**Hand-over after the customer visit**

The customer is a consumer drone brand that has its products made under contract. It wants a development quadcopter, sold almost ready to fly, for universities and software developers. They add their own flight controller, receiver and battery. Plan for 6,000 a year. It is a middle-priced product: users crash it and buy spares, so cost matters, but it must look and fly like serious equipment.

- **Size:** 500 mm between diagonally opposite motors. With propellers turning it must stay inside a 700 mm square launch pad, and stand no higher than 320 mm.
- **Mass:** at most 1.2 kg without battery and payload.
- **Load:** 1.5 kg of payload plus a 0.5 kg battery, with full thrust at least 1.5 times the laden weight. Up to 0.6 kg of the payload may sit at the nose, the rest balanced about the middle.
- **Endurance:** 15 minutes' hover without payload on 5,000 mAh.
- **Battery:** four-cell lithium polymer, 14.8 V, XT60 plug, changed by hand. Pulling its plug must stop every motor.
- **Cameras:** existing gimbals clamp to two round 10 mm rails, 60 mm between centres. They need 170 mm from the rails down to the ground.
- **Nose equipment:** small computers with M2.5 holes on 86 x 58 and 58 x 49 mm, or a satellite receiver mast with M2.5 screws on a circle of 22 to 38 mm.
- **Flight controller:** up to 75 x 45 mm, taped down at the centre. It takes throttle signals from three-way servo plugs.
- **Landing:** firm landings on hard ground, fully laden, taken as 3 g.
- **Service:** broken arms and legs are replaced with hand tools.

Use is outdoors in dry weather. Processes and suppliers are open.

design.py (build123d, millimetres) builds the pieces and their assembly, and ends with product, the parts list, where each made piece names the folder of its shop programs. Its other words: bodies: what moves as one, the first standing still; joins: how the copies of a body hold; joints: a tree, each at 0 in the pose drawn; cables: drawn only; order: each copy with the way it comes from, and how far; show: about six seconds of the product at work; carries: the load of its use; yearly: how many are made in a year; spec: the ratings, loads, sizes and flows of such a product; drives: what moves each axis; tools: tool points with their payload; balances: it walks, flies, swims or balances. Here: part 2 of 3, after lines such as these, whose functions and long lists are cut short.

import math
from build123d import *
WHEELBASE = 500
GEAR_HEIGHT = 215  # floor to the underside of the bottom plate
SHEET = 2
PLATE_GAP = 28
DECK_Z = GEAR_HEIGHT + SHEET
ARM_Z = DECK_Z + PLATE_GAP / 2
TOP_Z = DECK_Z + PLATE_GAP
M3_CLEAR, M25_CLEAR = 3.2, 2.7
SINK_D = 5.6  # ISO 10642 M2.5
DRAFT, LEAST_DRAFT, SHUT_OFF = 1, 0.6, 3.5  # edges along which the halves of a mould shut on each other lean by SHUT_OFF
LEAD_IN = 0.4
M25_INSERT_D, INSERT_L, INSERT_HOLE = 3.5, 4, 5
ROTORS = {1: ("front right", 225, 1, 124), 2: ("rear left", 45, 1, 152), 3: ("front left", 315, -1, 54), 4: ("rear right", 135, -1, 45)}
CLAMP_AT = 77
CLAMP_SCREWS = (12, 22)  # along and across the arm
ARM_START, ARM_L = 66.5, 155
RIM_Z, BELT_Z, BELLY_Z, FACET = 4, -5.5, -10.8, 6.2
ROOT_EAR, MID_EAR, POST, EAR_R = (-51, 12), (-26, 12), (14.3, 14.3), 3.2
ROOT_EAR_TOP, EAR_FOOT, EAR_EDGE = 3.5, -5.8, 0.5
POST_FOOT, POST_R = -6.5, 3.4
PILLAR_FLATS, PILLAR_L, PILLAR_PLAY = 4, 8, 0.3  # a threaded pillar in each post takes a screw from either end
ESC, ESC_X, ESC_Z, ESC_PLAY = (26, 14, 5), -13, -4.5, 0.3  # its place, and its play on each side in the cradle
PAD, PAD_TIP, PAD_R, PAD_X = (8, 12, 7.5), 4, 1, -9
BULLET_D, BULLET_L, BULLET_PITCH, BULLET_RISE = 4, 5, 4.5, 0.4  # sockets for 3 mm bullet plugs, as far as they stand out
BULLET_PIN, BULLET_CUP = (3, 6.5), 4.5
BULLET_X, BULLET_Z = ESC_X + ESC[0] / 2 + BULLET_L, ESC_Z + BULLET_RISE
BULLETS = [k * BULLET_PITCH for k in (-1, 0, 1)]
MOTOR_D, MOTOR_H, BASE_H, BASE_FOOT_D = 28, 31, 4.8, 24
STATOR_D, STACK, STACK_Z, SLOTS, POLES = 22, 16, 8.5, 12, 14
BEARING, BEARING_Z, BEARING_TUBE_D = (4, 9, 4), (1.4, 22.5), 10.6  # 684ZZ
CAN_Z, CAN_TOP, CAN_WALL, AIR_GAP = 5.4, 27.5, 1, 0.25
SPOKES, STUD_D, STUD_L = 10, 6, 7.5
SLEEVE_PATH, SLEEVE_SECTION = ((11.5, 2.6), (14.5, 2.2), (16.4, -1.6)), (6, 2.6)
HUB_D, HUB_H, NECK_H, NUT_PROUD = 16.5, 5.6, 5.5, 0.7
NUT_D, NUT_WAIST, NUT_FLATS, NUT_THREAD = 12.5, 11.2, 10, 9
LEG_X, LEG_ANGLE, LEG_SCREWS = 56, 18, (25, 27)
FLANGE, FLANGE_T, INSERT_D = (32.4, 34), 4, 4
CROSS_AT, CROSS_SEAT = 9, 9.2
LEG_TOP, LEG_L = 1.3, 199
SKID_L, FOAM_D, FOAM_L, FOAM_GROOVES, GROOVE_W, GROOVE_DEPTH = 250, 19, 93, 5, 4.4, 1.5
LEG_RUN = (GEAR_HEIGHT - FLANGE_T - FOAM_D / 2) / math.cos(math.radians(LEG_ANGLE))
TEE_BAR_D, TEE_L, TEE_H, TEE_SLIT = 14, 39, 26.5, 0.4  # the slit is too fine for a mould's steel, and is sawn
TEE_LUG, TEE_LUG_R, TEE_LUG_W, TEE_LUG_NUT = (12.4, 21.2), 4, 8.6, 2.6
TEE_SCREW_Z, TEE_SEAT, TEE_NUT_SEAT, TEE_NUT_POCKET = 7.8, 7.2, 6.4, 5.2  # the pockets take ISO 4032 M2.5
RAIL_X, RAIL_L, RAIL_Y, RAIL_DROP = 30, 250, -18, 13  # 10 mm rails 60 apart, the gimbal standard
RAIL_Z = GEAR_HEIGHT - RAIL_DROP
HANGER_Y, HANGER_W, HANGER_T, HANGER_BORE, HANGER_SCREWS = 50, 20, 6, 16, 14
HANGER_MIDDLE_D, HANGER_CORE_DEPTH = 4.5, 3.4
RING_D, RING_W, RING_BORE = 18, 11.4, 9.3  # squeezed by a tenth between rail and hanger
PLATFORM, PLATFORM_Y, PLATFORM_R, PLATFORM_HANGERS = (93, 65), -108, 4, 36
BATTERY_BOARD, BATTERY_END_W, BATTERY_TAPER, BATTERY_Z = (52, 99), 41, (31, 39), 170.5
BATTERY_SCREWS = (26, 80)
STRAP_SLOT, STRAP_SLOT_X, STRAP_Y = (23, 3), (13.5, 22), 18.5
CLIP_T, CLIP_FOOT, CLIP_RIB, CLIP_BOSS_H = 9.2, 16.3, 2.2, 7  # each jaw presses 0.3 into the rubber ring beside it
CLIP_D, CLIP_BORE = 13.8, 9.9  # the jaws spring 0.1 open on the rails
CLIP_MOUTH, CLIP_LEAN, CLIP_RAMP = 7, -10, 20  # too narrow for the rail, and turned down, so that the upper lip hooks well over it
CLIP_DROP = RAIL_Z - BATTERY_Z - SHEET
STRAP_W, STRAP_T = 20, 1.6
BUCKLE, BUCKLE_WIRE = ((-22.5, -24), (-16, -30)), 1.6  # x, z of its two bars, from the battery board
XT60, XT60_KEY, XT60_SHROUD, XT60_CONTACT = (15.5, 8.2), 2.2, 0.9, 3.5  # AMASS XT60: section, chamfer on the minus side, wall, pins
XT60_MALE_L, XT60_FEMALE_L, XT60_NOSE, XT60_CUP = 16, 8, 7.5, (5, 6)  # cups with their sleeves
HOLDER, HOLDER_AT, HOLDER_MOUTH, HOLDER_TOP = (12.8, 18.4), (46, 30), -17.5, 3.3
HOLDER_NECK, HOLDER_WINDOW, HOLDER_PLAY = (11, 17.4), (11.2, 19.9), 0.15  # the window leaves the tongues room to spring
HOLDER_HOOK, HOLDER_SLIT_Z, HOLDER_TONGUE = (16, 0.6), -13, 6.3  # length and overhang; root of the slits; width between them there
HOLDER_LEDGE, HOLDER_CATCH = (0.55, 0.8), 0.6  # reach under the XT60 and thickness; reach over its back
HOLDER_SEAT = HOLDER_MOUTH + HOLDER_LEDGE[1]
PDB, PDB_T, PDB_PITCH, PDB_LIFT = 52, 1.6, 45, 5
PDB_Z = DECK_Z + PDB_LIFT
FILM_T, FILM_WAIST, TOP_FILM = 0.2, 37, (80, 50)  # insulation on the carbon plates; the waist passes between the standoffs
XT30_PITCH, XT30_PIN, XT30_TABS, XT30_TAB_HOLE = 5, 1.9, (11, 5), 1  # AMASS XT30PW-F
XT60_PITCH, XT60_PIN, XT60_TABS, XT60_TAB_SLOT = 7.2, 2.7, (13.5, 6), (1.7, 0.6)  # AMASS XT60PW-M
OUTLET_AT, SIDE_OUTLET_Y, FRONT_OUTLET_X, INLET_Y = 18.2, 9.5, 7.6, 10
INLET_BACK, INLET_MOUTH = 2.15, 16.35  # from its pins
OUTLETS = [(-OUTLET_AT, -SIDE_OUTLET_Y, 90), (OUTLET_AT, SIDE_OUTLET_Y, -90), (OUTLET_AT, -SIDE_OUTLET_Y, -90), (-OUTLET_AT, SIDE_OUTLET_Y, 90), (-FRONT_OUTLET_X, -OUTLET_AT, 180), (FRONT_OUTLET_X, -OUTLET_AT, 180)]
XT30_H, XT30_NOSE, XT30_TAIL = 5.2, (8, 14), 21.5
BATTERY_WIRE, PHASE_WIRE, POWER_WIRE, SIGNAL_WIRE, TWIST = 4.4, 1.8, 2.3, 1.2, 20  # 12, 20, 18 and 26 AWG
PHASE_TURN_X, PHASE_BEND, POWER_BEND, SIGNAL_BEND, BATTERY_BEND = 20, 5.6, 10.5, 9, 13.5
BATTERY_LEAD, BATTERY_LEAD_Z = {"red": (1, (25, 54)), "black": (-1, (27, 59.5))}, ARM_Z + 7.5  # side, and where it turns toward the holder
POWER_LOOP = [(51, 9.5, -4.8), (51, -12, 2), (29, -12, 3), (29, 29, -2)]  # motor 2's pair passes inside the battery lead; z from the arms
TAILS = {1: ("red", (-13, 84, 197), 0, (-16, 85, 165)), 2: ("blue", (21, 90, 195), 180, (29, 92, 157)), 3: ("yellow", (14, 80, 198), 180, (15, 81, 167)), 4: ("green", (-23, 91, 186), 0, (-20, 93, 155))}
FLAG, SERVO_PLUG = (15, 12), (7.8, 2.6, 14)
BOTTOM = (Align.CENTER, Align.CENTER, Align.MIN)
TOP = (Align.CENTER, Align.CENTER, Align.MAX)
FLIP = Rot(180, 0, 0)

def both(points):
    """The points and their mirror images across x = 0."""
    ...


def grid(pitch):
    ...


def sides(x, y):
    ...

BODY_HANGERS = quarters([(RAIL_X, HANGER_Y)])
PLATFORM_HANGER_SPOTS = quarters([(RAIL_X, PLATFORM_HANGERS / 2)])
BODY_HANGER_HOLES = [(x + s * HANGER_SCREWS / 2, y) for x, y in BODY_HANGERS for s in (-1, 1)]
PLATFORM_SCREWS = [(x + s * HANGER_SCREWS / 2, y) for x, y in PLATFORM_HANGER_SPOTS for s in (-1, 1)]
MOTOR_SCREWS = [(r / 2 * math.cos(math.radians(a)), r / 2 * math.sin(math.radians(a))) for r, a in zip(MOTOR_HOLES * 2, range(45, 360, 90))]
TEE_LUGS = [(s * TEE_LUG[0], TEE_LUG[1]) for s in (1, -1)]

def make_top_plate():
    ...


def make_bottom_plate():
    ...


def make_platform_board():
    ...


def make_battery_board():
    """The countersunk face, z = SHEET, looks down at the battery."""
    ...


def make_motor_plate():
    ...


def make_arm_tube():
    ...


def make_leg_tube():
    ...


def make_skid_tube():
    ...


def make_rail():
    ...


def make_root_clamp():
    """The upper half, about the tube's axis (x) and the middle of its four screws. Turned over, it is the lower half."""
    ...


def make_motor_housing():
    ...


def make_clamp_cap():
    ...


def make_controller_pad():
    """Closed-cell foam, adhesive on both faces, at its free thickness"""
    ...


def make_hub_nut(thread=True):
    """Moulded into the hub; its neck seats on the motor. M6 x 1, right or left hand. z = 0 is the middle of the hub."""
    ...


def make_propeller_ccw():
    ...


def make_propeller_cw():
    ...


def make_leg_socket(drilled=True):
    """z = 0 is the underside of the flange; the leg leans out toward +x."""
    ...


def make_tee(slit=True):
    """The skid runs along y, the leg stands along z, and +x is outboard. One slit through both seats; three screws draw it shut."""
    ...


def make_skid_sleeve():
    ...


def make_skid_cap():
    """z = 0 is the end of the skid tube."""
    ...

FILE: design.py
# ================================================================ rail fittings; the rail runs along z, the foot lies toward +y on the hanger and toward -y on the clip
def make_hanger():
    with BuildPart() as hanger:
        with BuildSketch():
            Circle(HANGER_W / 2)
            Rectangle(HANGER_W, RAIL_DROP, align=(Align.CENTER, Align.MIN))
            Circle(HANGER_BORE / 2, mode=Mode.SUBTRACT)
        extrude(amount=HANGER_T / 2, both=True, taper=LEAST_DRAFT)
        with Locations(Plane((0, RAIL_DROP, 0), (1, 0, 0), (0, 1, 0))):  # the foot is cored out between its two inserts
            Hole(M25_INSERT_D / 2, HANGER_CORE_DEPTH)
            with GridLocations(HANGER_SCREWS, 0, 2, 1):
                Hole(M25_INSERT_D / 2, INSERT_HOLE)
    return hanger.part


def make_rail_clip():
    """A truss that hangs the battery board from both rails. The rails are pushed endwise through its two sprung jaws, which stand between the rubber rings of the body's hangers."""
    foot, boss_x, boss_r = -CLIP_DROP, BATTERY_SCREWS[0] / 2, CLIP_FOOT - BATTERY_SCREWS[0] / 2
    narrowest = math.sqrt(CLIP_BORE**2 - CLIP_MOUTH**2) / 2
    struts = [((RAIL_X - 1, -5.4), (CLIP_FOOT - 1.5, foot + CLIP_BOSS_H - 0.4)), ((RAIL_X - 5.4, 2), (boss_x - 2 * boss_r + 1, foot + 1.6))]
    with BuildPart() as clip:
        with BuildSketch():
            with Locations((RAIL_X, 0)):
                Circle(CLIP_D / 2)
        extrude(amount=CLIP_T / 2, both=True, taper=LEAST_DRAFT)
        for z, spread in ((-CLIP_T / 2, 0.06), (0, 0), (CLIP_T / 2, 0.06)):
            with BuildSketch(Plane.XY.offset(z)):
                with Locations(Location((RAIL_X, 0), CLIP_LEAN)):
                    throat, lip = (CLIP_MOUTH / 2 + (x - narrowest) * math.tan(math.radians(CLIP_RAMP)) + spread for x in (0, CLIP_D))
                    Polygon((0, -throat), (CLIP_D, -lip), (CLIP_D, lip), (0, throat), align=None)
        loft(ruled=True, mode=Mode.SUBTRACT)
        for a, b in struts:
            with BuildSketch():
                SlotCenterPoint((Vector(a) + Vector(b)) / 2, a, CLIP_RIB)
            extrude(amount=CLIP_T / 2, both=True, taper=LEAST_DRAFT)
        for way in (1, -1):
            with Locations(Plane((RAIL_X, 0, way * CLIP_T / 2), z_dir=(0, 0, way))):
                CounterSinkHole(CLIP_BORE / 2, CLIP_BORE / 2 + LEAD_IN, CLIP_T / 2, 60)
        mirror(about=Plane.YZ)
        with BuildSketch():
            side = [(CLIP_FOOT, foot), (CLIP_FOOT, foot + CLIP_BOSS_H), (boss_x - boss_r, foot + CLIP_BOSS_H), (boss_x - boss_r - 2, foot + 3)]
            Polygon(*side, *[(-x, y) for x, y in side[::-1]], align=None)
        extrude(amount=CLIP_T / 2, both=True, taper=LEAST_DRAFT)
        with Locations([Plane((s * boss_x, foot, 0), z_dir=(0, -1, 0)) for s in (1, -1)]):
            Hole(M25_INSERT_D / 2, INSERT_HOLE)
    return clip.part


def make_plug_holder():
    """Snaps into the window of the bottom plate (top face at z = 0) from below. The XT60 goes in from above, down to two ledges;
    two tongues catch behind it, and it keeps the hooks from springing in."""
    (long, short), (hook_l, hook), (ledge, _) = XT60, HOLDER_HOOK, HOLDER_LEDGE
    lean = math.tan(math.radians(LEAST_DRAFT))
    flare, back = 2 * lean * (HOLDER_TOP - HOLDER_SEAT), HOLDER_SEAT + XT60_MALE_L + HOLDER_PLAY
    bore_x, bore_y, neck = short + 2 * HOLDER_PLAY, long + 2 * HOLDER_PLAY, HOLDER_NECK[0] / 2
    with BuildPart() as holder:
        with BuildSketch(Plane.XY.offset(-SHEET)):
            RectangleRounded(*HOLDER, 1)
        extrude(amount=HOLDER_MOUTH + SHEET, taper=LEAST_DRAFT)
        with BuildSketch(Plane.XY.offset(-SHEET)):
            Rectangle(*HOLDER_NECK)
            Rectangle(HOLDER_TONGUE + 1, HOLDER[1])
        extrude(amount=HOLDER_TOP + SHEET, taper=LEAST_DRAFT)
        with BuildSketch(Plane.XZ):
            Polygon((neck - 0.5, HOLDER_PLAY), (neck + hook, HOLDER_PLAY), (neck + hook, HOLDER_PLAY + hook), (neck - 0.1, HOLDER_TOP), (neck - 0.5, HOLDER_TOP), align=None)
            mirror(about=Plane.YZ)
        extrude(amount=hook_l / 2, both=True)
        # the plug's room: its sides are drawn upward, its ends downward
        for z, size in ((HOLDER_SEAT, (bore_x, bore_y + flare)), (HOLDER_TOP, (bore_x + flare, bore_y))):
            with BuildSketch(Plane.XY.offset(z)):
                Rectangle(*size)
        loft(mode=Mode.SUBTRACT)
        with BuildSketch(Plane.XY.offset(HOLDER_SEAT)):
            Rectangle(short - 2 * ledge, bore_y + flare)
        extrude(amount=HOLDER_MOUTH - HOLDER_SEAT, taper=-15, mode=Mode.SUBTRACT)
        with BuildSketch(Plane.YZ):
            tip, root = long / 2 - HOLDER_CATCH, bore_y / 2 + 0.4
            Polygon((tip, back), (root, back), (root, HOLDER_TOP), (bore_y / 2, HOLDER_TOP), (tip, back + HOLDER_CATCH), align=None)
            mirror(about=Plane.YZ)
        extrude(amount=HOLDER_TONGUE / 2, both=True)
        # four slits free the hooked sides and the tapered tongues; toward the outside both their edges lean
        inner, outer = HOLDER_TONGUE / 2, bore_x / 2 + lean * (HOLDER_SLIT_Z - HOLDER_SEAT)
        run = math.tan(math.radians(SHUT_OFF)) * (HOLDER_TOP - HOLDER_SLIT_Z)
        for start, top in ((0, (bore_x + flare) / 2), (HOLDER_NECK[1] / 2, outer + run)):
            for way in (1, -1):
                with BuildSketch(Plane.XZ.offset(way * start)):
                    Polygon((inner - run, HOLDER_TOP), (inner, HOLDER_SLIT_Z), (outer, HOLDER_SLIT_Z), (top, HOLDER_TOP), align=None)
                    mirror(about=Plane.YZ)
                extrude(amount=HOLDER[1], dir=(0, -way, 0), mode=Mode.SUBTRACT)
    return holder.part


def make_board_film():
    """Lies on the bottom plate under all pins of the distribution board; its open corners clear the standoffs."""
    with BuildPart() as film:
        with BuildSketch():
            Rectangle(PDB, FILM_WAIST)
            Rectangle(FILM_WAIST, PDB)
        extrude(amount=FILM_T)
    return film.part


def make_top_film():
    """Lies on the top plate under the user's flight controller."""
    with BuildPart() as film:
        with BuildSketch():
            RectangleRounded(*TOP_FILM, 3)
        extrude(amount=FILM_T)
    return film.part


def make_distribution_board():
    with BuildPart() as board:
        with BuildSketch():
            RectangleRounded(PDB, PDB, 2)
            with GridLocations(PDB_PITCH, PDB_PITCH, 2, 2):
                Circle(M3_CLEAR / 2, mode=Mode.SUBTRACT)
            with Locations([Location((x, y), turn) for x, y, turn in OUTLETS]):
                with Locations(both([(XT30_PITCH / 2, 0)])):
                    Circle(XT30_PIN / 2, mode=Mode.SUBTRACT)
                with Locations(both([(XT30_TABS[0] / 2, XT30_TABS[1])])):
                    Circle(XT30_TAB_HOLE / 2, mode=Mode.SUBTRACT)
            with Locations(both([(XT60_PITCH / 2, INLET_Y)])):
                Circle(XT60_PIN / 2, mode=Mode.SUBTRACT)
            with Locations(both([(XT60_TABS[0] / 2, INLET_Y + XT60_TABS[1])])):
                SlotOverall(*XT60_TAB_SLOT, rotation=90, mode=Mode.SUBTRACT)
        extrude(amount=PDB_T)
    return board.part


# ================================================================ bought: the motor and its inside
def make_motor_base():
    tube_top = BEARING_Z[1] + BEARING[2]
    with BuildPart() as base:
        with BuildSketch(Plane.XZ):
            r, tube_r = BEARING[1] / 2, BEARING_TUBE_D / 2
            Polygon((r, 0), (BASE_FOOT_D / 2, 0), (MOTOR_D / 2, 2.6), (MOTOR_D / 2, BASE_H), (tube_r + 0.6, BASE_H), (tube_r + 0.6, STACK_Z), (tube_r, STACK_Z), (tube_r, tube_top), (r, tube_top),
                    (r, BEARING_Z[1]), (r - 0.7, BEARING_Z[1]), (r - 0.7, BEARING_Z[0] + BEARING[2]), (r, BEARING_Z[0] + BEARING[2]), align=None)
        revolve(axis=Axis.Z)
        with BuildSketch():
            with PolarLocations(9.6, 4):
                RectangleRounded(5.4, 7, 1.5)  # air windows between the four screws
        extrude(amount=BASE_H, mode=Mode.SUBTRACT)
        with Locations((MOTOR_D / 2, 0, 0)):
            Box(8, SLEEVE_SECTION[0], BASE_H - 0.9, align=BOTTOM, mode=Mode.SUBTRACT)  # way out for the leads
        with Locations(MOTOR_SCREWS):
            Cylinder(1.5, BASE_H, align=BOTTOM, mode=Mode.SUBTRACT)
    return base.part


def make_motor_stator():
    with BuildPart() as stator:
        with BuildSketch():
            Circle(STATOR_D / 2)
            Circle(STATOR_D / 2 - 0.7, mode=Mode.SUBTRACT)
            with PolarLocations(STATOR_D / 2, SLOTS, 180 / SLOTS):
                Rectangle(3, 1.4, mode=Mode.SUBTRACT)
            with PolarLocations(STATOR_D / 2 - 2.6, SLOTS):
                Rectangle(4.4, 1.4)
            Circle(BEARING_TUBE_D / 2 + 1.3)
            Circle(BEARING_TUBE_D / 2, mode=Mode.SUBTRACT)
        extrude(amount=STACK)
    return stator.part


def make_motor_windings():
    """Twelve coils round the stator's teeth, and the ring of wire that links them."""
    inner, outer = BEARING_TUBE_D / 2 + 1.4, STATOR_D / 2 - 1
    with BuildPart() as coil:
        for r, width in ((inner, 3.2), (outer, 4.7)):
            with BuildSketch(Plane.YZ.offset(r)):
                with Locations((0, STACK / 2)):
                    RectangleRounded(width, STACK + width - 1, width / 2 - 0.3)
        loft()
        Box(STATOR_D, 1.4, STACK, align=(Align.MIN, Align.CENTER, Align.MIN), mode=Mode.SUBTRACT)
    with BuildPart() as windings:
        with BuildSketch(Plane.XY.offset(-0.9)):
            Circle(inner + 1.6)
            Circle(inner + 0.6, mode=Mode.SUBTRACT)
        extrude(amount=-1.2)
        with PolarLocations(0, SLOTS):
            add(coil.part)
    return windings.part


def make_motor_can():
    """The steel flux ring with its magnets."""
    with BuildPart() as can:
        with BuildSketch(Plane.XY.offset(CAN_Z)):
            Circle(MOTOR_D / 2)
            Circle(MOTOR_D / 2 - CAN_WALL, mode=Mode.SUBTRACT)
        extrude(amount=CAN_TOP - CAN_Z)
        chamfer(can.edges().filter_by(GeomType.CIRCLE).group_by(Edge.radius)[-1], 0.25)
        with BuildSketch(Plane.XY.offset(STACK_Z)):
            Circle(MOTOR_D / 2 - CAN_WALL)
            Circle(STATOR_D / 2 + AIR_GAP, mode=Mode.SUBTRACT)
            with PolarLocations(MOTOR_D / 2 - CAN_WALL, POLES):
                Rectangle(6, 1.2, mode=Mode.SUBTRACT)
        extrude(amount=STACK)
    return can.part


def make_motor_bell():
    """The vented top with the propeller stud, and the shaft that is pressed into it."""
    r, shaft = MOTOR_D / 2, BEARING[0] / 2
    hub_z, clip_z = BEARING_Z[1] + BEARING[2], BEARING_Z[0] - 0.5
    with BuildPart() as bell:
        with BuildSketch(Plane.XZ):
            Polygon((0, -0.8), (shaft, -0.8), (shaft, clip_z - 0.65), (1.6, clip_z - 0.65), (1.6, clip_z), (shaft, clip_z), (shaft, hub_z), (2.8, hub_z), (4.5, CAN_TOP), (r, CAN_TOP), (r, MOTOR_H), (r - 1.1, MOTOR_H),
                    (r - 1.3, CAN_TOP + 1.3), (NUT_D / 2, MOTOR_H), (STUD_D / 2, MOTOR_H), (STUD_D / 2, MOTOR_H + STUD_L - 0.5), (STUD_D / 2 - 0.5, MOTOR_H + STUD_L), (0, MOTOR_H + STUD_L), align=None)
        revolve(axis=Axis.Z)
        with BuildSketch(Plane.XY.offset(CAN_TOP)):
            Circle(r - 1.4)
            Circle(NUT_D / 2 + 0.5, mode=Mode.SUBTRACT)
            with PolarLocations(r - 4, SPOKES):
                Rectangle(10, 1.3, rotation=20, mode=Mode.SUBTRACT)  # swept spokes fan the windings
        extrude(amount=4, mode=Mode.SUBTRACT)
        # the rim is cut down and notched, but for two lugs
        with Locations((0, 0, MOTOR_H - 1.6)):
            with Locations(sides(0, r)):
                Box(2 * MOTOR_D, 2 * r - 12, 4, align=BOTTOM, mode=Mode.SUBTRACT)
            with PolarLocations(r, SPOKES, 180 / SPOKES + 10):
                Cylinder(1, 3, rotation=(0, 90, 0), mode=Mode.SUBTRACT)
    return bell.part


def ring(inner_d, outer_d, height):
    with BuildPart() as part:
        with BuildSketch():
            Circle(outer_d / 2)
            Circle(inner_d / 2, mode=Mode.SUBTRACT)
        extrude(amount=height)
    return part.part


def make_bearing_outer():
    # balls, cage and shields count with the two rings
    return ring(BEARING[0] + 1.7, BEARING[1], BEARING[2])


def make_bearing_inner():
    return ring(BEARING[0], BEARING[0] + 1.6, BEARING[2])


def make_shaft_washer():
    return ring(BEARING[0], BEARING[0] + 1.6, 0.5)


def make_shaft_clip():
    """DIN 6799, 3.2."""
    with BuildPart() as clip:
        with BuildSketch():
            Circle(3.5)
            Circle(1.6, mode=Mode.SUBTRACT)
            Polygon((0, -1.2), (4, -2.2), (4, 2.2), (0, 1.2), align=None, mode=Mode.SUBTRACT)
        extrude(amount=-0.6)
    return clip.part

def make_lead_sleeve():
    """Heat-shrink sleeve over the three leads, from the base down through the motor plate."""
    with BuildPart() as sleeve:
        with BuildLine(Plane.XZ) as path:
            FilletPolyline(*SLEEVE_PATH, radius=2.4)
        start = path.wires()[0]
        with BuildSketch(Plane(start @ 0, (0, 1, 0), start % 0)):
            RectangleRounded(*SLEEVE_SECTION, 1)
        sweep(path=start)
    return sleeve.part


# ================================================================ bought: electrics
def make_speed_controller():
    """The board in its shrink sleeve, with three bullet sockets at the motor's end."""
    with BuildPart() as esc:
        with BuildSketch(Plane.YZ):
            RectangleRounded(ESC[1], ESC[2], 1.5)
        extrude(amount=ESC[0] / 2, both=True)
        with BuildSketch(Plane.YZ.offset(ESC[0] / 2)):
            with Locations([(y, BULLET_RISE) for y in BULLETS]):
                Circle(BULLET_D / 2)
        extrude(amount=BULLET_L)
        with Locations([Plane((ESC[0] / 2 + BULLET_L, y, BULLET_RISE), z_dir=(1, 0, 0)) for y in BULLETS]):
            Hole(BULLET_PIN[0] / 2, BULLET_PIN[1] + 0.5)
    return esc.part


def make_bullet_plug():
    """The sprung pin below z = 0, the sleeved solder cup above"""
    with BuildPart() as plug:
        Cylinder(BULLET_PIN[0] / 2, BULLET_PIN[1], align=TOP)
        chamfer(plug.edges().group_by(Axis.Z)[0], 0.6)
        Cylinder(BULLET_D / 2, BULLET_CUP, align=BOTTOM)
    return plug.part


def make_xt30_socket():
    """Pins on y = 0, mouth toward +y, standing on the board at z = 0."""
    start, end = XT30_NOSE
    with BuildPart() as socket:
        with Locations((0, start, 0)):
            Box(9.9, 4, XT30_H, align=(Align.CENTER, Align.MAX, Align.MIN))
        with BuildSketch(Plane.XZ.offset(-start)):
            with Locations((0, XT30_H / 2)):
                RectangleRounded(8.8, 4, 1)
            with Locations(both([(XT30_PITCH / 2, XT30_H / 2)])):
                Circle(1, mode=Mode.SUBTRACT)
        extrude(amount=start - end)
        with Locations(both([(XT30_PITCH / 2, 0)])):
            with Locations((0, 0, -PDB_T - 0.8)):
                Cylinder(XT30_PIN / 2 - 0.1, PDB_T + 1.6 + XT30_H / 2, align=BOTTOM)
            with Locations((0, 0, XT30_H / 2)):
                Box(1.2, start - 3, 1.2, align=(Align.CENTER, Align.MIN, Align.CENTER))
        with Locations([(x, y, -PDB_T - 0.5) for x, y in both([(XT30_TABS[0] / 2, XT30_TABS[1])])]):
            Cylinder(XT30_TAB_HOLE / 2 - 0.1, PDB_T + 1, align=BOTTOM)
        with Locations((0, XT30_TABS[1], 0)):
            Box(XT30_TABS[0] + 1, 1.6, 1.5, align=BOTTOM)
    return socket.part


def make_xt30_plug():
    """As it sits on its socket, with the sleeves of its two solder cups."""
    start, end = XT30_NOSE
    with BuildPart() as plug:
        with BuildSketch(Plane.XZ.offset(-start)):
            with Locations((0, XT30_H / 2)):
                RectangleRounded(10.2, XT30_H, 1)
        extrude(amount=-10)
        with BuildSketch(Plane.XZ.offset(-start)):
            with Locations((0, XT30_H / 2)):
                RectangleRounded(8.8, 4, 1)
        extrude(amount=start - end, mode=Mode.SUBTRACT)
        for y, r, length in ((start + 1, 1, end - start), (end + 1, 1.7, XT30_TAIL - end - 1)):
            with BuildSketch(Plane.XZ.offset(-y)):
                with Locations(both([(XT30_PITCH / 2, XT30_H / 2)])):
                    Circle(r)
            extrude(amount=-length)
    return plug.part


def xt60_face(inside=False):
    """The section of an XT60 with its key toward -x and +y, or the room in its shroud, round the two pins."""
    with BuildSketch() as face:
        Rectangle(*XT60)
        chamfer(face.vertices().group_by(Axis.X)[0].sort_by(Axis.Y)[-1], XT60_KEY)
        if inside:
            offset(amount=-XT60_SHROUD)
            with GridLocations(XT60_PITCH, 0, 2, 1):
                Circle(XT60_CONTACT / 2, mode=Mode.SUBTRACT)
    return face.sketch


def make_xt60_male():
    """The battery lead's end in the holder: mouth down at z = 0, sleeved solder cups on top"""
    face, room = xt60_face(), xt60_face(inside=True)
    with BuildPart() as plug:
        extrude(face, XT60_MALE_L)
        extrude(room, XT60_NOSE + 0.5, mode=Mode.SUBTRACT)
        with Locations([(x, y, XT60_MALE_L) for x, y in both([(XT60_PITCH / 2, 0)])]):
            Cylinder(XT60_CUP[0] / 2, XT60_CUP[1], align=BOTTOM)
    return plug.part


def make_xt60_female():
    """The battery lead's end in the inlet: nose above z = 0, grip and sleeved solder cups below"""
    face, nose = xt60_face(), xt60_face(inside=True)
    with BuildPart() as plug:
        extrude(face, -XT60_FEMALE_L)
        extrude(nose, XT60_NOSE)
        with Locations([(x, y, -XT60_FEMALE_L) for x, y in both([(XT60_PITCH / 2, 0)])]):
            Cylinder(XT60_CUP[0] / 2, XT60_CUP[1], align=TOP)
    return plug.part


def make_xt60_inlet():
    """Pins on y = 0, mouth toward +y, standing on the board at z = 0."""
    face, room = xt60_face(), xt60_face(inside=True)
    with BuildPart() as inlet:
        for section, depth, mode in ((face, INLET_MOUTH - INLET_BACK, Mode.ADD), (room, XT60_NOSE + 0.5, Mode.SUBTRACT)):
            with BuildSketch(Plane.XZ.offset(-INLET_MOUTH)):
                with Locations((0, XT60[1] / 2)):
                    add(section)
            extrude(amount=depth, mode=mode)
        with Locations(both([(XT60_PITCH / 2, 0)])):
            with Locations((0, 0, -PDB_T - 1)):
                Cylinder(XT60_PIN / 2 - 0.1, PDB_T + 6.3, align=BOTTOM)
            with Locations((0, 0, XT60[1] / 2)):
                Box(2, 3, 2, align=(Align.CENTER, Align.MIN, Align.CENTER))
        with Locations(both([(XT60_TABS[0] / 2, XT60_TABS[1])])):
            Box(0.4, 1.1, PDB_T + 0.5, align=TOP)
    return inlet.part


def make_servo_plug():
    """Three-way housing on 2.54 pitch; the leads enter at z = 0."""
    with BuildPart() as plug:
        Box(*SERVO_PLUG, align=TOP)
        with Locations((0, 0, -SERVO_PLUG[2])):
            with GridLocations(2.54, 0, 3, 1):
                Box(1, 1, 5, align=BOTTOM, mode=Mode.SUBTRACT)
        with Locations((0, SERVO_PLUG[1] / 2, -8)):
            with GridLocations(2.54, 0, 3, 1):
                Box(1.6, 1, 3.5, mode=Mode.SUBTRACT)
    return plug.part


def make_flag():
    """A label folded round a signal pair."""
    with BuildPart() as flag:
        with BuildSketch():
            Circle(SIGNAL_WIRE + 0.4)
            Rectangle(FLAG[0], 0.4, align=(Align.MIN, Align.CENTER))
            Circle(SIGNAL_WIRE + 0.1, mode=Mode.SUBTRACT)
        extrude(amount=FLAG[1] / 2, both=True)
        fillet(flag.edges().filter_by(Axis.Y).group_by(Axis.X)[-1], 2)
    return flag.part


# ================================================================ bought: straps, rings and fasteners
def make_strap():
    """About the middle of the battery board's thickness: up through one slot, down through the other, and through the buckle."""
    x, eye = STRAP_SLOT_X[1] - (STRAP_SLOT[1] - STRAP_T) / 2 + 0.1, BUCKLE_WIRE / 2 + STRAP_T
    (x0, z0), (x1, z1) = BUCKLE
    runs = [[(x0 - 0.4, z0 + eye - 0.6), (-x - 0.6, -12), (-x, -2), (-x, 2), (-18, 11), (-7, 16), (7, 16), (18, 11), (x, 2), (x, -2), (19.5, -14), (11, -26), (-2, -30), (x1 + eye - 0.6, z1 + 0.6)],
            [(x1 + 0.5, z1 - eye + 0.7), (-2, -31.4), (12, -27), (21.3, -15), (26.5, -7)]]  # the tail is laid back on itself
    with BuildPart() as strap:
        with BuildSketch(Plane.XZ):
            for run in runs:
                with BuildLine(mode=Mode.PRIVATE) as middle:
                    Spline(*run)
                curve, steps = middle.edges()[0], 4 * len(run)
                rims = [[curve @ (k / steps) + (curve % (k / steps)).cross(Vector(0, 0, side * STRAP_T / 2)) for k in range(steps + 1)] for side in (1, -1)]
                with BuildLine():
                    Spline(*rims[0])
                    Spline(*rims[1])
                    Line(rims[0][0], rims[1][0])
                    Line(rims[0][-1], rims[1][-1])
                make_face()
            with Locations(*BUCKLE):
                Circle(eye)
                Circle(BUCKLE_WIRE / 2 + 0.05, mode=Mode.SUBTRACT)
        extrude(amount=STRAP_W / 2, both=True)
    return strap.part


def make_buckle():
    a, b = (Vector(x, 0, z) for x, z in BUCKLE)
    with BuildPart() as buckle:
        with BuildSketch(Plane((a + b) / 2, b - a, (b - a).cross(Vector(0, 1, 0))), mode=Mode.PRIVATE) as loop:
            RectangleRounded((b - a).length, STRAP_W + 3.6, 1.7)
        path = loop.sketch.face().outer_wire()
        with BuildSketch(Plane(path @ 0, z_dir=path % 0)):
            Circle(BUCKLE_WIRE / 2)
        sweep(path=path)
    return buckle.part


def make_rubber_ring():
    with BuildPart() as grommet:
        with BuildSketch(Plane.XZ) as profile:
            with Locations((RING_BORE / 2, 0)):
                Rectangle((RING_D - RING_BORE) / 2, RING_W, align=(Align.MIN, Align.CENTER))
            fillet(profile.vertices().group_by(Axis.X)[-1], 2.4)
            chamfer(profile.vertices().group_by(Axis.X)[0], 0.6)
            with Locations((HANGER_BORE / 2, 0)):
                Rectangle(RING_D, HANGER_T, align=(Align.MIN, Align.CENTER), mode=Mode.SUBTRACT)
        revolve(axis=Axis.Z)
    return grommet.part


HEADS = {2.5: (4.5, 2), 3: (5.5, 2.5)}  # ISO 4762: head and key


def make_cap_screw(d, length):
    head, key = HEADS[d]
    with BuildPart() as screw:
        Cylinder(head / 2, d, align=BOTTOM)
        chamfer(screw.edges().group_by(Axis.Z)[-1], d / 10)
        Cylinder(d / 2, length, align=TOP)
        chamfer(screw.edges().group_by(Axis.Z)[0], d / 9)
        with BuildSketch(Plane.XY.offset(d)):
            RegularPolygon(key / 2, 6, major_radius=False)
        extrude(amount=-0.55 * d, mode=Mode.SUBTRACT)
    return screw.part


def make_countersunk_screw():
    """ISO 10642 M2.5 x 6."""
    with BuildPart() as screw:
        Cone(1.25, SINK_D / 2, SINK_D / 2 - 1.25, align=TOP)
        Cylinder(1.25, 6, align=TOP)
        with BuildSketch():
            RegularPolygon(0.75, 6, major_radius=False)
        extrude(amount=-1.1, mode=Mode.SUBTRACT)
    return screw.part


def make_pan_screw():
    """ISO 7045 M3 x 14."""
    with BuildPart() as screw:
        Cylinder(2.8, 2.4, align=BOTTOM)
        fillet(screw.edges().group_by(Axis.Z)[-1], 1.2)
        Cylinder(1.5, 14, align=TOP)
        with Locations((0, 0, 2.4)):
            with PolarLocations(0, 2, angular_range=180):
                Box(3, 0.7, 2.6, mode=Mode.SUBTRACT)
    return screw.part


def make_nut(height=2.4, collar=0.0, flange=0.0, d=3, flats=5.5):
    """A hexagon nut: plain, with a collar for its nylon ring, or with a flange too."""
    with BuildPart() as nut:
        with BuildSketch():
            RegularPolygon(flats / 2, 6, major_radius=False)
        extrude(amount=height)
        if collar:
            Cylinder(2.6, height + collar, align=BOTTOM)
            fillet(nut.edges().group_by(Axis.Z)[-1], 0.6)
        if flange:
            Cylinder(flange / 2, 0.8, align=BOTTOM)
        Cylinder(d / 2, height + collar, align=BOTTOM, mode=Mode.SUBTRACT)
    return nut.part


def make_standoff():
    with BuildPart() as standoff:
        with BuildSketch():
            RegularPolygon(2.75, 6, major_radius=False)
            Circle(M3_CLEAR / 2, mode=Mode.SUBTRACT)
        extrude(amount=PDB_LIFT)
    return standoff.part


def make_pillar():
    with BuildPart() as pillar:
        with BuildSketch():
            RegularPolygon(PILLAR_FLATS / 2, 6, major_radius=False)
            Circle(1.25, mode=Mode.SUBTRACT)
        extrude(amount=-PILLAR_L)
    return pillar.part


def make_insert(d, outer_d):
    with BuildPart() as insert:
        Cylinder(outer_d / 2, INSERT_L, align=TOP)
        Cylinder(d / 2, INSERT_L, align=TOP, mode=Mode.SUBTRACT)
    return insert.part


# ================================================================ places
ARMS = [Location((0, 0, ARM_Z), (0, 0, bearing)) for _, bearing, _, _ in ROTORS.values()]
CLAMPS = [arm * Pos(CLAMP_AT, 0, 0) for arm in ARMS]
PODS = [arm * Pos(WHEELBASE / 2, 0, 0) for arm in ARMS]
MOTORS = [pod * Pos(0, 0, RIM_Z + SHEET) for pod in PODS]
BELLS = [Location(motor.position, (0, 0, angle)) for motor, (_, _, _, angle) in zip(MOTORS, ROTORS.values())]
HUBS = [bell * Pos(0, 0, MOTOR_H + NECK_H + HUB_H / 2) for bell in BELLS]
SOCKETS = [Rot(0, 0, turn) * Pos(LEG_X, 0, GEAR_HEIGHT - FLANGE_T) for turn in (0, 180)]
LEGS = [socket * Rot(0, -LEG_ANGLE, 0) for socket in SOCKETS]
TEES = [leg * Pos(0, 0, -LEG_RUN) for leg in LEGS]
SKID_ENDS = [tee * Rot(turn, 0, 0) for tee in TEES for turn in (90, -90)]
CROSS_SCREWS = [leg * Pos(0, 0, -CROSS_AT) * Rot(90, 0, 0) for leg in LEGS]
LUG_SCREWS = [tee * Pos(0, y, z) * Rot(0, -90, 0) for tee in TEES for y, z in TEE_LUGS]
TEE_SCREWS = [tee * Pos(0, 0, TEE_SCREW_Z) * Rot(0, 90, 0) * Rot(0, 0, 90) for tee in TEES]
ALONG_RAIL = Rot(90, 0, 0)
HANGERS = [Pos(x, y, RAIL_Z) * ALONG_RAIL for x, y in BODY_HANGERS + [(x, y + PLATFORM_Y) for x, y in PLATFORM_HANGER_SPOTS]]
STRAPS = [Pos(0, y, BATTERY_Z + SHEET / 2) for y in (-STRAP_Y, STRAP_Y)]
OUTLET_PLACES = [Location((x, y, PDB_Z + PDB_T), (0, 0, turn)) for x, y, turn in OUTLETS]
INLET = Pos(0, INLET_Y, PDB_Z + PDB_T)
LEAD_MALE = Pos(*HOLDER_AT, DECK_Z + HOLDER_SEAT) * Rot(0, 0, -90)
LEAD_FEMALE = INLET * Pos(0, INLET_MOUTH, XT60[1] / 2) * Rot(90, 0, 0)
PDB_SCREWS = grid((PDB_PITCH, PDB_PITCH))
FLAGS = [Location(at, (0, 0, turn)) for _, at, turn, _ in TAILS.values()]

if __name__ == "__main__":
    clamp, arm_tube, housing, cap, motor_plate = make_root_clamp(), make_arm_tube(), make_motor_housing(), make_clamp_cap(), make_motor_plate()
    base, stator, windings, can, bell, sleeve = make_motor_base(), make_motor_stator(), make_motor_windings(), make_motor_can(), make_motor_bell(), make_lead_sleeve()
    outer, inner, washer, shaft_clip = make_bearing_outer(), make_bearing_inner(), make_shaft_washer(), make_shaft_clip()
    ccw, cw, hub_nut = make_propeller_ccw(), make_propeller_cw(), make_hub_nut()
    esc, pad, bullet = make_speed_controller(), make_controller_pad(), make_bullet_plug()
    socket, leg_tube, tee, skid, foam, skid_cap = make_leg_socket(), make_leg_tube(), make_tee(), make_skid_tube(), make_skid_sleeve(), make_skid_cap()
    rail, hanger, grommet, rail_clip, strap, buckle = make_rail(), make_hanger(), make_rubber_ring(), make_rail_clip(), make_strap(), make_buckle()
    xt30_socket, xt30_plug, servo_plug, flag = make_xt30_socket(), make_xt30_plug(), make_servo_plug(), make_flag()
    m3 = {length: make_cap_screw(3, length) for length in (6, 8, 22, 38)}
    m25 = {length: make_cap_screw(2.5, length) for length in (6, 10, 12, 18)}
    sunk, pan, standoff, pillar = make_countersunk_screw(), make_pan_screw(), make_standoff(), make_pillar()
    insert, small_insert = make_insert(3, INSERT_D), make_insert(2.5, M25_INSERT_D)
    nut, lock_nut, flange_nut, small_nut = make_nut(), make_nut(2.4, 1.6), make_nut(3.4, 1.4, 7.4), make_nut(2, d=2.5, flats=5)
    assembly = Compound(children=[
        Pos(0, 0, GEAR_HEIGHT) * make_bottom_plate(),  # Bottom plate-1
        Pos(0, 0, TOP_Z) * make_top_plate(),  # Top plate-1
        *[at * half * clamp for half in (FLIP, Pos()) for at in CLAMPS],  # Root clamp
        *[at * Pos(x, y, PLATE_GAP / 2 + SHEET) * m3[38] for at in CLAMPS for x, y in grid(CLAMP_SCREWS)],  # Clamp screw
        *[at * Pos(x, y, -PLATE_GAP / 2 - SHEET) * FLIP * flange_nut for at in CLAMPS for x, y in grid(CLAMP_SCREWS)],  # Flange nut
        *[at * Pos(ARM_START, 0, 0) * Rot(0, 90, 0) * arm_tube for at in ARMS],  # Arm tube
        *[at * housing for at in PODS],  # Motor housing
        *[at * cap for at in PODS],  # Clamp cap
        *[at * Pos(0, 0, RIM_Z) * motor_plate for at in PODS],  # Motor plate
        *[at * Pos(x, y, ROOT_EAR_TOP) * m25[10] for at in PODS for x, y in sides(*ROOT_EAR)],  # Cap screw
        *[at * Pos(x, y, 0) * m25[12] for at in MOTORS for x, y in sides(*MID_EAR)],  # Plate screw
        *[at * Pos(x, y, RIM_Z) * pillar for at in PODS for x, y in sides(*POST)],  # Pillar
        *[at * Pos(x, y, 0) * m25[6] for at in MOTORS for x, y in sides(*POST)],  # Upper post screw
        *[at * Pos(x, y, POST_FOOT) * FLIP * m25[6] for at in PODS for x, y in sides(*POST)],  # Lower post screw
        *[at * Pos(x, y, RIM_Z) * FLIP * m3[6] for at in PODS for x, y in MOTOR_SCREWS],  # Motor screw
        *[at * Pos(ESC_X, 0, ESC_Z) * esc for at in PODS],  # Speed controller
        *[at * Pos(PAD_X, 0, RIM_Z - PAD[2]) * pad for at in PODS],  # Controller pad
        *[at * Pos(BULLET_X, y, BULLET_Z) * Rot(0, 90, 0) * bullet for at in PODS for y in BULLETS],  # Bullet plug
        *[at * base for at in MOTORS[:2]],  # Motor base
        *[at * Pos(0, 0, STACK_Z) * stator for at in MOTORS[:2]],  # Motor stator
        *[at * Pos(0, 0, STACK_Z) * windings for at in MOTORS[:2]],  # Motor windings
        *[at * sleeve for at in MOTORS[:2]],  # Motor lead sleeve
        *[at * Pos(0, 0, z) * outer for at in MOTORS[:2] for z in BEARING_Z],  # Motor bearing outer ring
        *[at * Pos(0, 0, z) * inner for at in BELLS[:2] for z in BEARING_Z],  # Motor bearing inner ring
        *[at * Pos(0, 0, BEARING_Z[0] - 0.5) * washer for at in BELLS[:2]],  # Motor washer
        *[at * Pos(0, 0, BEARING_Z[0] - 0.5) * shaft_clip for at in BELLS[:2]],  # Motor clip
        *[at * can for at in BELLS[:2]],  # Motor magnet ring
        *[at * bell for at in BELLS[:2]],  # Motor bell CCW
        *[at * base for at in MOTORS[2:]],  # Motor base CW
        *[at * Pos(0, 0, STACK_Z) * stator for at in MOTORS[2:]],  # Motor stator CW
        *[at * Pos(0, 0, STACK_Z) * windings for at in MOTORS[2:]],  # Motor windings CW
        *[at * sleeve for at in MOTORS[2:]],  # Motor lead sleeve CW
        *[at * Pos(0, 0, z) * outer for at in MOTORS[2:] for z in BEARING_Z],  # Motor bearing outer ring CW
        *[at * Pos(0, 0, z) * inner for at in BELLS[2:] for z in BEARING_Z],  # Motor bearing inner ring CW
        *[at * Pos(0, 0, BEARING_Z[0] - 0.5) * washer for at in BELLS[2:]],  # Motor washer CW
        *[at * Pos(0, 0, BEARING_Z[0] - 0.5) * shaft_clip for at in BELLS[2:]],  # Motor clip CW
        *[at * can for at in BELLS[2:]],  # Motor magnet ring CW
        *[at * bell for at in BELLS[2:]],  # Motor bell CW
        *[at * hub_nut for at in HUBS[:2]],  # Hub nut CCW
        *[at * hub_nut for at in HUBS[2:]],  # Hub nut CW
        *[at * ccw for at in HUBS[:2]],  # Propeller CCW
        *[at * cw for at in HUBS[2:]],  # Propeller CW
        *[at * socket for at in SOCKETS],  # Leg socket
        *[at * Pos(x, y, FLANGE_T) * insert for at in SOCKETS for x, y in grid(LEG_SCREWS)],  # Insert
        *[at * Pos(x, y, FLANGE_T + SHEET) * m3[8] for at in SOCKETS for x, y in grid(LEG_SCREWS)],  # Socket screw
        *[at * Pos(0, 0, -LEG_TOP) * Rot(0, 0, 90) * FLIP * leg_tube for at in LEGS],  # Leg tube
        *[at * Pos(0, 0, CROSS_SEAT) * m3[22] for at in CROSS_SCREWS],  # Cross screw
        *[at * Pos(0, 0, -CROSS_SEAT) * FLIP * nut for at in CROSS_SCREWS],  # Cross nut
        *[at * tee for at in TEES],  # Tee
        *[at * Pos(0, 0, TEE_LUG_W / 2) * m25[10] for at in LUG_SCREWS],  # Lug screw
        *[at * Pos(0, 0, -TEE_LUG_NUT) * FLIP * small_nut for at in LUG_SCREWS],  # Lug nut
        *[at * Pos(0, 0, TEE_SEAT) * m25[18] for at in TEE_SCREWS],  # Tee screw
        *[at * Pos(0, 0, -TEE_NUT_SEAT) * FLIP * small_nut for at in TEE_SCREWS],  # Tee nut
        *[at * Pos(0, 0, -SKID_L / 2) * skid for at in SKID_ENDS[::2]],  # Skid tube
        *[at * Pos(0, 0, TEE_L / 2) * foam for at in SKID_ENDS],  # Skid sleeve
        *[at * Pos(0, 0, SKID_L / 2) * skid_cap for at in SKID_ENDS],  # Skid cap
        *[Pos(x, RAIL_Y + RAIL_L / 2, RAIL_Z) * ALONG_RAIL * rail for x in (-RAIL_X, RAIL_X)],  # Rail
        *[at * hanger for at in HANGERS],  # Hanger
        *[Pos(at.position + (x, 0, RAIL_DROP)) * small_insert for at in HANGERS for x in (-HANGER_SCREWS / 2, HANGER_SCREWS / 2)],  # Hanger insert
        *[at * grommet for at in HANGERS],  # Rubber ring
        *[Pos(x, y, DECK_Z) * m25[6] for x, y in BODY_HANGER_HOLES],  # Hanger screw
        Pos(0, PLATFORM_Y, GEAR_HEIGHT) * make_platform_board(),  # Platform board-1
        *[Pos(x, y + PLATFORM_Y, DECK_Z) * sunk for x, y in PLATFORM_SCREWS],  # Platform screw
        *[Pos(0, y, RAIL_Z) * ALONG_RAIL * rail_clip for y in (-BATTERY_SCREWS[1] / 2, BATTERY_SCREWS[1] / 2)],  # Rail clip
        *[Pos(x, y, BATTERY_Z + SHEET) * FLIP * small_insert for y, x in grid(BATTERY_SCREWS[::-1])],  # Clip insert
        Pos(0, 0, BATTERY_Z + SHEET) * FLIP * make_battery_board(),  # Battery board-1
        *[Pos(x, y, BATTERY_Z) * FLIP * sunk for x, y in grid(BATTERY_SCREWS)],  # Battery board screw
        *[at * strap for at in STRAPS],  # Strap
        *[at * buckle for at in STRAPS],  # Buckle
        Pos(*HOLDER_AT, DECK_Z) * make_plug_holder(),  # Plug holder-1
        Pos(0, 0, DECK_Z) * make_board_film(),  # Board film-1
        Pos(0, 0, TOP_Z + SHEET) * make_top_film(),  # Top film-1
        Pos(0, 0, PDB_Z) * make_distribution_board(),  # Distribution board-1
        *[Pos(x, y, DECK_Z) * standoff for x, y in PDB_SCREWS],  # Standoff
        *[Pos(x, y, GEAR_HEIGHT) * FLIP * pan for x, y in PDB_SCREWS],  # Board screw
        *[Pos(x, y, PDB_Z + PDB_T) * lock_nut for x, y in PDB_SCREWS],  # Board nut
        INLET * make_xt60_inlet(),  # XT60 inlet-1
        LEAD_FEMALE * make_xt60_female(),  # XT60 board plug-1
        LEAD_MALE * make_xt60_male(),  # XT60 pack plug-1
        *[at * xt30_socket for at in OUTLET_PLACES],  # XT30 socket
        *[at * xt30_plug for at in OUTLET_PLACES[:4]],  # XT30 plug
        *[Pos(at) * servo_plug for _, _, _, at in TAILS.values()],  # Servo plug
        FLAGS[0] * flag,  # Red flag-1
        FLAGS[1] * flag,  # Blue flag-1
        FLAGS[2] * flag,  # Yellow flag-1
        FLAGS[3] * flag,  # Green flag-1
    ])


# ================================================================ wiring
def lead(corners, bend, d, colour, aside=0.0, twist=0.0):
    """A wire along the corners, bent to that radius. It lies level beside that line, or winds round it once every twist mm."""
    corners = [Vector(c) for c in corners]
    spots = [corners[0]]
    for a, b, c in zip(corners, corners[1:], corners[2:]):
        back, on = (a - b).normalized(), (c - b).normalized()
        half = math.radians(back.get_angle(on)) / 2
        centre, reach = b + (back + on).normalized() * (bend / math.sin(half)), bend / math.tan(half)
        spots += [b + back * reach, centre + (b - centre).normalized() * bend, b + on * reach]
    spots.append(corners[-1])
    line = Wire([Edge.make_three_point_arc(*spots[k:k + 3]) for k in range(1, len(spots) - 2, 3)] + [Edge.make_line(*spots[k:k + 2]) for k in range(0, len(spots) - 1, 3)])
    steps = max(round(line.length / (twist / 4 if twist else bend / 2)), 4)
    ahead = (line @ 0 - corners[0]).length < 0.01
    through, across = [], None
    for k in range(steps + 1):
        t = k / steps if ahead else 1 - k / steps
        way = line % t * (1 if ahead else -1)
        level = across is None or (aside and not twist)
        across = (way.cross(Vector(0, 0, 1)) if level else across - way * across.dot(way)).normalized()
        turn = 2 * math.pi * line.length * k / steps / twist if twist else 0
        out = across * math.cos(turn) + way.cross(across) * math.sin(turn)
        heading = way + way.cross(out) * (2 * math.pi * aside / twist if twist else 0)
        through.append(["frame", [round(v, 2) for v in line @ t + out * aside], [round(v, 3) for v in heading.normalized()]])
    return {"d": d, "finish": f"{colour} rubber", "through": through}


def on(place, *point):
    return (place * Pos(*point)).position


def arm_wiring(number):
    arm, pod, outlet = ARMS[number - 1], PODS[number - 1], OUTLET_PLACES[number - 1]
    _, flag_at, _, plug_at = TAILS[number]
    sx, sy = (math.copysign(1, v) for v in tuple(pod.position)[:2])
    inboard, (exit_x, exit_z) = ESC_X - ESC[0] / 2, SLEEVE_PATH[-1]
    phases = [[on(pod, exit_x, (PHASE_WIRE + 0.05) * y / BULLET_PITCH, RIM_Z + SHEET + exit_z), on(pod, PHASE_TURN_X, y, BULLET_Z), on(pod, BULLET_X + BULLET_CUP, y, BULLET_Z)] for y in BULLETS]
    slack = [(x, y, ARM_Z + z) for x, y, z in POWER_LOOP] if number == 2 else [on(outlet, 0, 2 * XT30_TAIL + 3, XT30_H / 2)]
    power = [on(outlet, 0, XT30_TAIL, XT30_H / 2), *slack, on(arm, ARM_START - 13, 0, ESC_Z + 0.6), on(pod, inboard, 0, ESC_Z + 0.6)]
    # the front pairs run over the battery lead, the rear ones under it
    if sy < 0:
        inside = [(sx * 24, -24, ARM_Z + 9), (flag_at[0], 20, ARM_Z + 9), (*flag_at[:2], ARM_Z + 9)]
    else:
        inside = [(flag_at[0] + sx * 5, abs(flag_at[0] + sx * 5), ARM_Z + 3), (*flag_at[:2], ARM_Z - 3)]
    signal = [on(pod, inboard, 0, ESC_Z + 1.2), on(pod, inboard - 10, 0, ESC_Z + 1.2), on(pod, inboard - 35, 0, 2.5), on(arm, ARM_START - 6, 0, 3), *inside,
              (*flag_at[:2], flag_at[2] - FLAG[1]), (*plug_at[:2], plug_at[2] + 6), plug_at]
    return ([lead(path, PHASE_BEND, PHASE_WIRE, "black") for path in phases]
            + [lead(power, POWER_BEND, POWER_WIRE, colour, side * XT30_PITCH / 2) for colour, side in (("red", 1), ("black", -1))]
            + [lead(signal, SIGNAL_BEND, SIGNAL_WIRE, colour, side * SIGNAL_WIRE / 2, TWIST) for colour, side in (("white", 1), ("black", -1))])


def battery_wire(colour):
    """One core of the battery lead, from the plug in the board's inlet to the plug in the holder."""
    side, (turn_x, turn_y) = BATTERY_LEAD[colour]
    start, end = on(LEAD_FEMALE, side * XT60_PITCH / 2, 0, -XT60_FEMALE_L - XT60_CUP[1]), on(LEAD_MALE, side * XT60_PITCH / 2, 0, XT60_MALE_L + XT60_CUP[1])
    return lead([start, (start.X, turn_y, start.Z), (turn_x, turn_y, BATTERY_LEAD_Z), (end.X, end.Y, BATTERY_LEAD_Z), end], BATTERY_BEND, BATTERY_WIRE, colour)


# ================================================================ the product
def copies(name, number, each=1):
    """The copies of a piece that belong to arm or leg number."""
    return [f"{name}-{(number - 1) * each + k + 1}" for k in range(each)]


def every(name, count):
    return copies(name, 1, count)


def hand(number):
    return "CCW" if ROTORS[number][2] > 0 else "CW"


def handed(name, number):
    return f"{name} {hand(number)}-{(number - 1) % 2 + 1}"


def of_motor(name, number, each=1):
    """The copies of a part of motor number. Those of the clockwise motors are marked CW."""
    return copies(f"Motor {name}" + " CW" * (hand(number) == "CW"), (number - 1) % 2 + 1, each)


def fixed_half(n):
    return [copy for name in ("base", "stator", "windings", "lead sleeve") for copy in of_motor(name, n)] + of_motor("bearing outer ring", n, 2)


def turning_half(n):
    return [handed("Motor bell", n)] + [copy for name in ("magnet ring", "washer", "clip") for copy in of_motor(name, n)] + of_motor("bearing inner ring", n, 2)


def put(names, way=None, travel=30):
    names = [names] if isinstance(names, str) else names
    return {"put": names, "from": [round(v, 4) for v in way], "travel": travel} if way else {"put": names}


def axis_of(place, sign=1):
    return tuple(place.z_axis.direction * sign)


UP, DOWN, AHEAD, ASTERN = (0, 0, 1), (0, 0, -1), (0, -1, 0), (0, 1, 0)


def arm_steps(n):
    """The speed controller is plugged to its motor in the open and stuck under the motor plate; plate, controller and cap then go onto the housing as one."""
    out = tuple(ARMS[n - 1].x_axis.direction)
    inward = tuple(-v for v in out)
    return [{"group": f"controller {n}", "steps": [put(f"Speed controller-{n}"), put(copies("Bullet plug", n, 3), out, 10)]},
            {"group": f"motor mount {n}", "steps": [
                put(f"Motor plate-{n}"), put(fixed_half(n) + turning_half(n), UP), put(copies("Motor screw", n, 4), DOWN),
                put(f"Controller pad-{n}", DOWN), put(f"@controller {n}", DOWN), put(f"Clamp cap-{n}", inward)]},
            {"group": f"arm {n}", "steps": [
                put(f"Motor housing-{n}"), put(copies("Pillar", n, 2), UP), put(copies("Lower post screw", n, 2), DOWN),
                put(f"Arm tube-{n}", UP), put(f"@motor mount {n}", UP), put(copies("Cap screw", n, 2) + copies("Plate screw", n, 2) + copies("Upper post screw", n, 2), UP),
                put(f"Root clamp-{n}", DOWN), put(f"Root clamp-{n + 4}", UP)]},
            {"group": f"propeller {n}", "steps": [put(handed("Hub nut", n)), put(handed("Propeller", n), UP)]}]

def leg_steps(n):
    lug, middle, cross, up = LUG_SCREWS[2 * n - 2], TEE_SCREWS[n - 1], CROSS_SCREWS[n - 1], axis_of(LEGS[n - 1])
    ends = [(k, axis_of(SKID_ENDS[k - 1])) for k in (2 * n - 1, 2 * n)]
    return [{"group": f"socket {n}", "steps": [put(f"Leg socket-{n}"), put(copies("Insert", n, 4), UP)]},
            {"group": f"leg {n}", "steps": [
                put(f"Tee-{n}"), put(f"Skid tube-{n}", ASTERN, SKID_L), put(f"Leg tube-{n}", up), put(copies("Lug nut", n, 2), axis_of(lug, -1)), put(copies("Lug screw", n, 2), axis_of(lug)),
                put(f"Tee nut-{n}", axis_of(middle, -1)), put(f"Tee screw-{n}", axis_of(middle)),
                *[put(f"Skid sleeve-{k}", way, SKID_L / 2) for k, way in ends], *[put(f"Skid cap-{k}", way) for k, way in ends],
                put(f"@socket {n}", up), put(f"Cross nut-{n}", axis_of(cross, -1)), put(f"Cross screw-{n}", axis_of(cross))]}]


RAIL_STEPS = [
    *[{"group": f"hanger {k}", "steps": [put(f"Hanger-{k}"), put(copies("Hanger insert", k, 2), UP), put(f"Rubber ring-{k}", ASTERN)]} for k in range(1, 9)],
    *[{"group": f"clip {k}", "steps": [put(f"Rail clip-{k}"), put(copies("Clip insert", k, 2), DOWN)]} for k in (1, 2)],
    {"group": "rails", "steps": [
        put("Battery board-1"), put("@clip 1", UP), put("@clip 2", UP), put(every("Battery board screw", 4), DOWN),
        *[{"put": [f"Strap-{k}", f"Buckle-{k}"], "in_place": "threaded"} for k in (1, 2)],
        put(every("Rail", 2), ASTERN, RAIL_L),
        *[put(f"@hanger {k}", ASTERN if k in (2, 4) else AHEAD, 110) for k in (1, 2, 3, 4, 6, 8, 5, 7)],
        put("Platform board-1", UP), put(every("Platform screw", 8), UP)]}]

CARBON = {"material": "carbon-epoxy", "finish": "#2b2b2d plastic"}
BLUE = {"material": "PA6-GF30", "finish": "#1fb0e6 plastic"}
BLACK = {"material": "PA6-GF30", "finish": "black plastic"}
MOTOR = "brushless outrunner motor 2216 {}, 920 KV, 16.8 V 17 A, 12 slots 14 poles, two 684ZZ bearings, propeller stud M6 x 1 {} hand"
THREAD_HAND = {"CCW": "right", "CW": "left"}  # the drive tightens the propeller on its stud
STRAP = "hook-and-loop battery strap 20 x 250 with steel buckle"


def screw(name):
    return {"bought": name, "finish": "blackened steel"}


def thread(male, d, pitch, start, end, at=(0, 0), **more):
    return {"male": male, "d": d, "pitch": pitch, "from": [*at, start], "to": [*at, end], **more}


def forming_screw(length, grams):
    """It forms its own thread in glass-filled nylon, which also locks it; the head is that of ISO 4762."""
    return {**screw(f"thread-forming screw for plastics 2.5 x {length}, socket cap head"), "material": "steel", "grams": grams, "threads": [thread(True, 2.5, -1.1, 0, -length)]}


def motor_pieces(turning):
    """The parts of the counterclockwise or of the clockwise motor, which are ordered apart."""
    def part(material, finish, grams, **more):
        return {"bought": MOTOR.format(turning, THREAD_HAND[turning]), "material": material, "finish": finish, "grams": grams, **more}

    mark = " CW" * (turning == "CW")
    return {
        f"Motor base{mark}": part("aluminium 7075", "black anodised", 6.8, threads=[thread(False, 3, 0.5, 0, BASE_H, at) for at in MOTOR_SCREWS]),
        f"Motor stator{mark}": part("silicon steel", "steel", 14),
        f"Motor windings{mark}": part("copper", "copper", 12),
        f"Motor lead sleeve{mark}": part("rubber", "black rubber", 0.3),
        f"Motor bearing outer ring{mark}": part("steel", "steel", 0.7),
        f"Motor bearing inner ring{mark}": part("steel", "steel", 0.3),
        f"Motor washer{mark}": part("brass", "brass", 0.05),
        f"Motor clip{mark}": part("steel", "blackened steel", 0.1),
        f"Motor magnet ring{mark}": part("steel and neodymium", "black anodised", 23),
        f"Motor bell {turning}": part("aluminium and steel", "black anodised", 6, threads=[thread(True, STUD_D, 1, MOTOR_H, MOTOR_H + STUD_L, hand=THREAD_HAND[turning])]),
    }


def hub_thread(turning):
    foot = -HUB_H / 2 - NECK_H
    return [thread(False, STUD_D, 1, foot, foot + NUT_THREAD, hand=THREAD_HAND[turning])]


product = {
    "name": "500 mm carbon development quadcopter",
    "yearly": 6000,
    "pieces": {
        "Bottom plate": {"folder": "bottom_plate", **CARBON},
        "Top plate": {"folder": "top_plate", **CARBON},
        "Motor plate": {"folder": "motor_plate", **CARBON},
        "Platform board": {"folder": "platform_board", **CARBON},
        "Battery board": {"folder": "battery_board", **CARBON},
        "Arm tube": {"folder": "arm_tube", **CARBON},
        "Leg tube": {"folder": "leg_tube", **CARBON},
        "Skid tube": {"folder": "skid_tube", **CARBON},
        "Rail": {"folder": "rail", **CARBON},
        "Root clamp": {"folder": "root_clamp", **BLUE},
        "Motor housing": {"folder": "motor_housing", **BLUE},
        "Clamp cap": {"folder": "clamp_cap", **BLUE},
        "Controller pad": {"folder": "controller_pad", "material": "foam", "finish": "black foam"},
        "Propeller CCW": {"folder": "propeller_ccw", "material": "PA6-GF30", "finish": "#333336 plastic"},
        "Propeller CW": {"folder": "propeller_cw", "material": "PA6-GF30", "finish": "#333336 plastic"},
        "Hub nut CCW": {"folder": "hub_nut_ccw", "material": "aluminium 6061-T6", "finish": "aluminium", "threads": hub_thread("CCW")},
        "Hub nut CW": {"folder": "hub_nut_cw", "material": "aluminium 6061-T6", "finish": "black anodised", "threads": hub_thread("CW")},
        "Leg socket": {"folder": "leg_socket", **BLACK},
        "Tee": {"folder": "tee", **BLACK},
        "Skid sleeve": {"folder": "skid_sleeve", "material": "foam", "finish": "black foam"},
        "Skid cap": {"folder": "skid_cap", "material": "rubber EPDM", "finish": "black rubber"},
        "Hanger": {"folder": "hanger", **BLACK},
        "Rail clip": {"folder": "rail_clip", "material": "PA6", "finish": "black plastic"},
        "Plug holder": {"folder": "plug_holder", **BLACK},
        "Distribution board": {"folder": "distribution_board", "material": "FR4", "finish": "black plastic"},
        **motor_pieces("CCW"),
        **motor_pieces("CW"),
        "Speed controller": {"bought": "brushless speed controller BLHeli_S 20 A (30 A burst), 2-4S 16.8 V, sleeved, with bullet sockets and leads", "material": "FR4", "finish": "black plastic", "grams": 19},
        "Bullet plug": {"bought": "bullet plug 3 mm, 35 A, gold-plated, sleeved", "material": "brass", "finish": "brass", "grams": 0.5},
        "XT60 pack plug": {"bought": "AMASS XT60U-M cable plug, 60 A", "material": "PA6", "finish": "#f0b418 plastic", "grams": 3.4},
        "XT60 board plug": {"bought": "AMASS XT60U-F cable plug, 60 A", "material": "PA6", "finish": "#f0b418 plastic", "grams": 3.3},
        "XT60 inlet": {"bought": "AMASS XT60PW-M board connector, 60 A", "material": "PA6", "finish": "#f0b418 plastic", "grams": 4},
        "XT30 socket": {"bought": "AMASS XT30PW-F board connector, 30 A", "material": "PA6", "finish": "#f0b418 plastic", "grams": 1.3},
        "XT30 plug": {"bought": "AMASS XT30U-M cable plug, 30 A", "material": "PA6", "finish": "#f0b418 plastic", "grams": 1},
        "Servo plug": {"bought": "servo cable plug, 3-way, 2.54 pitch", "material": "PA6", "finish": "black plastic", "grams": 0.4},
        **{f"{colour.capitalize()} flag": {"bought": "cable marker tag 15 x 12", "material": "PET", "finish": f"{colour} plastic", "grams": 0.1} for colour, _, _, _ in TAILS.values()},
        "Rubber ring": {"bought": "rubber grommet for a 10 mm tube, in a 16 mm hole of a 6 mm panel", "material": "rubber", "finish": "black rubber", "grams": 1.9},
        "Strap": {"bought": STRAP, "material": "fabric", "finish": "black fabric", "grams": 5},
        "Buckle": {"bought": STRAP, "material": "steel", "finish": "chrome", "grams": 1},
        "Board film": {"bought": "self-adhesive polyester film 0.2, die-cut cross 52 x 52", "material": "PET", "finish": "black plastic", "grams": 0.7},
        "Top film": {"bought": "self-adhesive polyester film 0.2, die-cut 80 x 50", "material": "PET", "finish": "black plastic", "grams": 1.1},
        "Standoff": {"bought": "hexagon spacer M3 x 5, bore 3.2, nylon", "material": "PA6", "finish": "black plastic", "grams": 0.1},
        "Pillar": {"bought": "hexagon standoff M2.5 x 8, 4 across flats, tapped through", "material": "brass", "finish": "brass", "grams": 0.6, "threads": [thread(False, 2.5, 0.45, 0, -PILLAR_L)]},
        "Insert": {"bought": "INSERT M3x4"},
        "Hanger insert": {"bought": "INSERT M2.5x4"},
        "Clip insert": {"bought": "INSERT M2.5x4"},
        "Clamp screw": screw("ISO4762 M3x38"),
        "Flange nut": {**screw("flange lock nut M3 with nylon ring, DIN 6926"), "material": "steel", "grams": 0.6, "threads": [thread(False, 3, 0.5, 0, 4.8)]},
        "Cap screw": forming_screw(10, 0.6),
        "Plate screw": forming_screw(12, 0.65),
        "Upper post screw": screw("ISO4762 M2.5x6"),
        "Lower post screw": screw("ISO4762 M2.5x6"),
        "Motor screw": screw("ISO4762 M3x6"),
        "Socket screw": screw("ISO4762 M3x8"),
        "Cross screw": screw("ISO4762 M3x22"),
        "Cross nut": screw("ISO4032 M3"),
        "Lug screw": screw("ISO4762 M2.5x10"),
        "Lug nut": screw("ISO4032 M2.5"),
        "Tee screw": screw("ISO4762 M2.5x18"),
        "Tee nut": screw("ISO4032 M2.5"),
        "Hanger screw": screw("ISO4762 M2.5x6"),
        "Platform screw": {"bought": "ISO10642 M2.5x6"},
        "Battery board screw": {"bought": "ISO10642 M2.5x6"},
        "Board screw": screw("ISO7045 M3x14"),
        "Board nut": screw("ISO10511 M3"),
    },
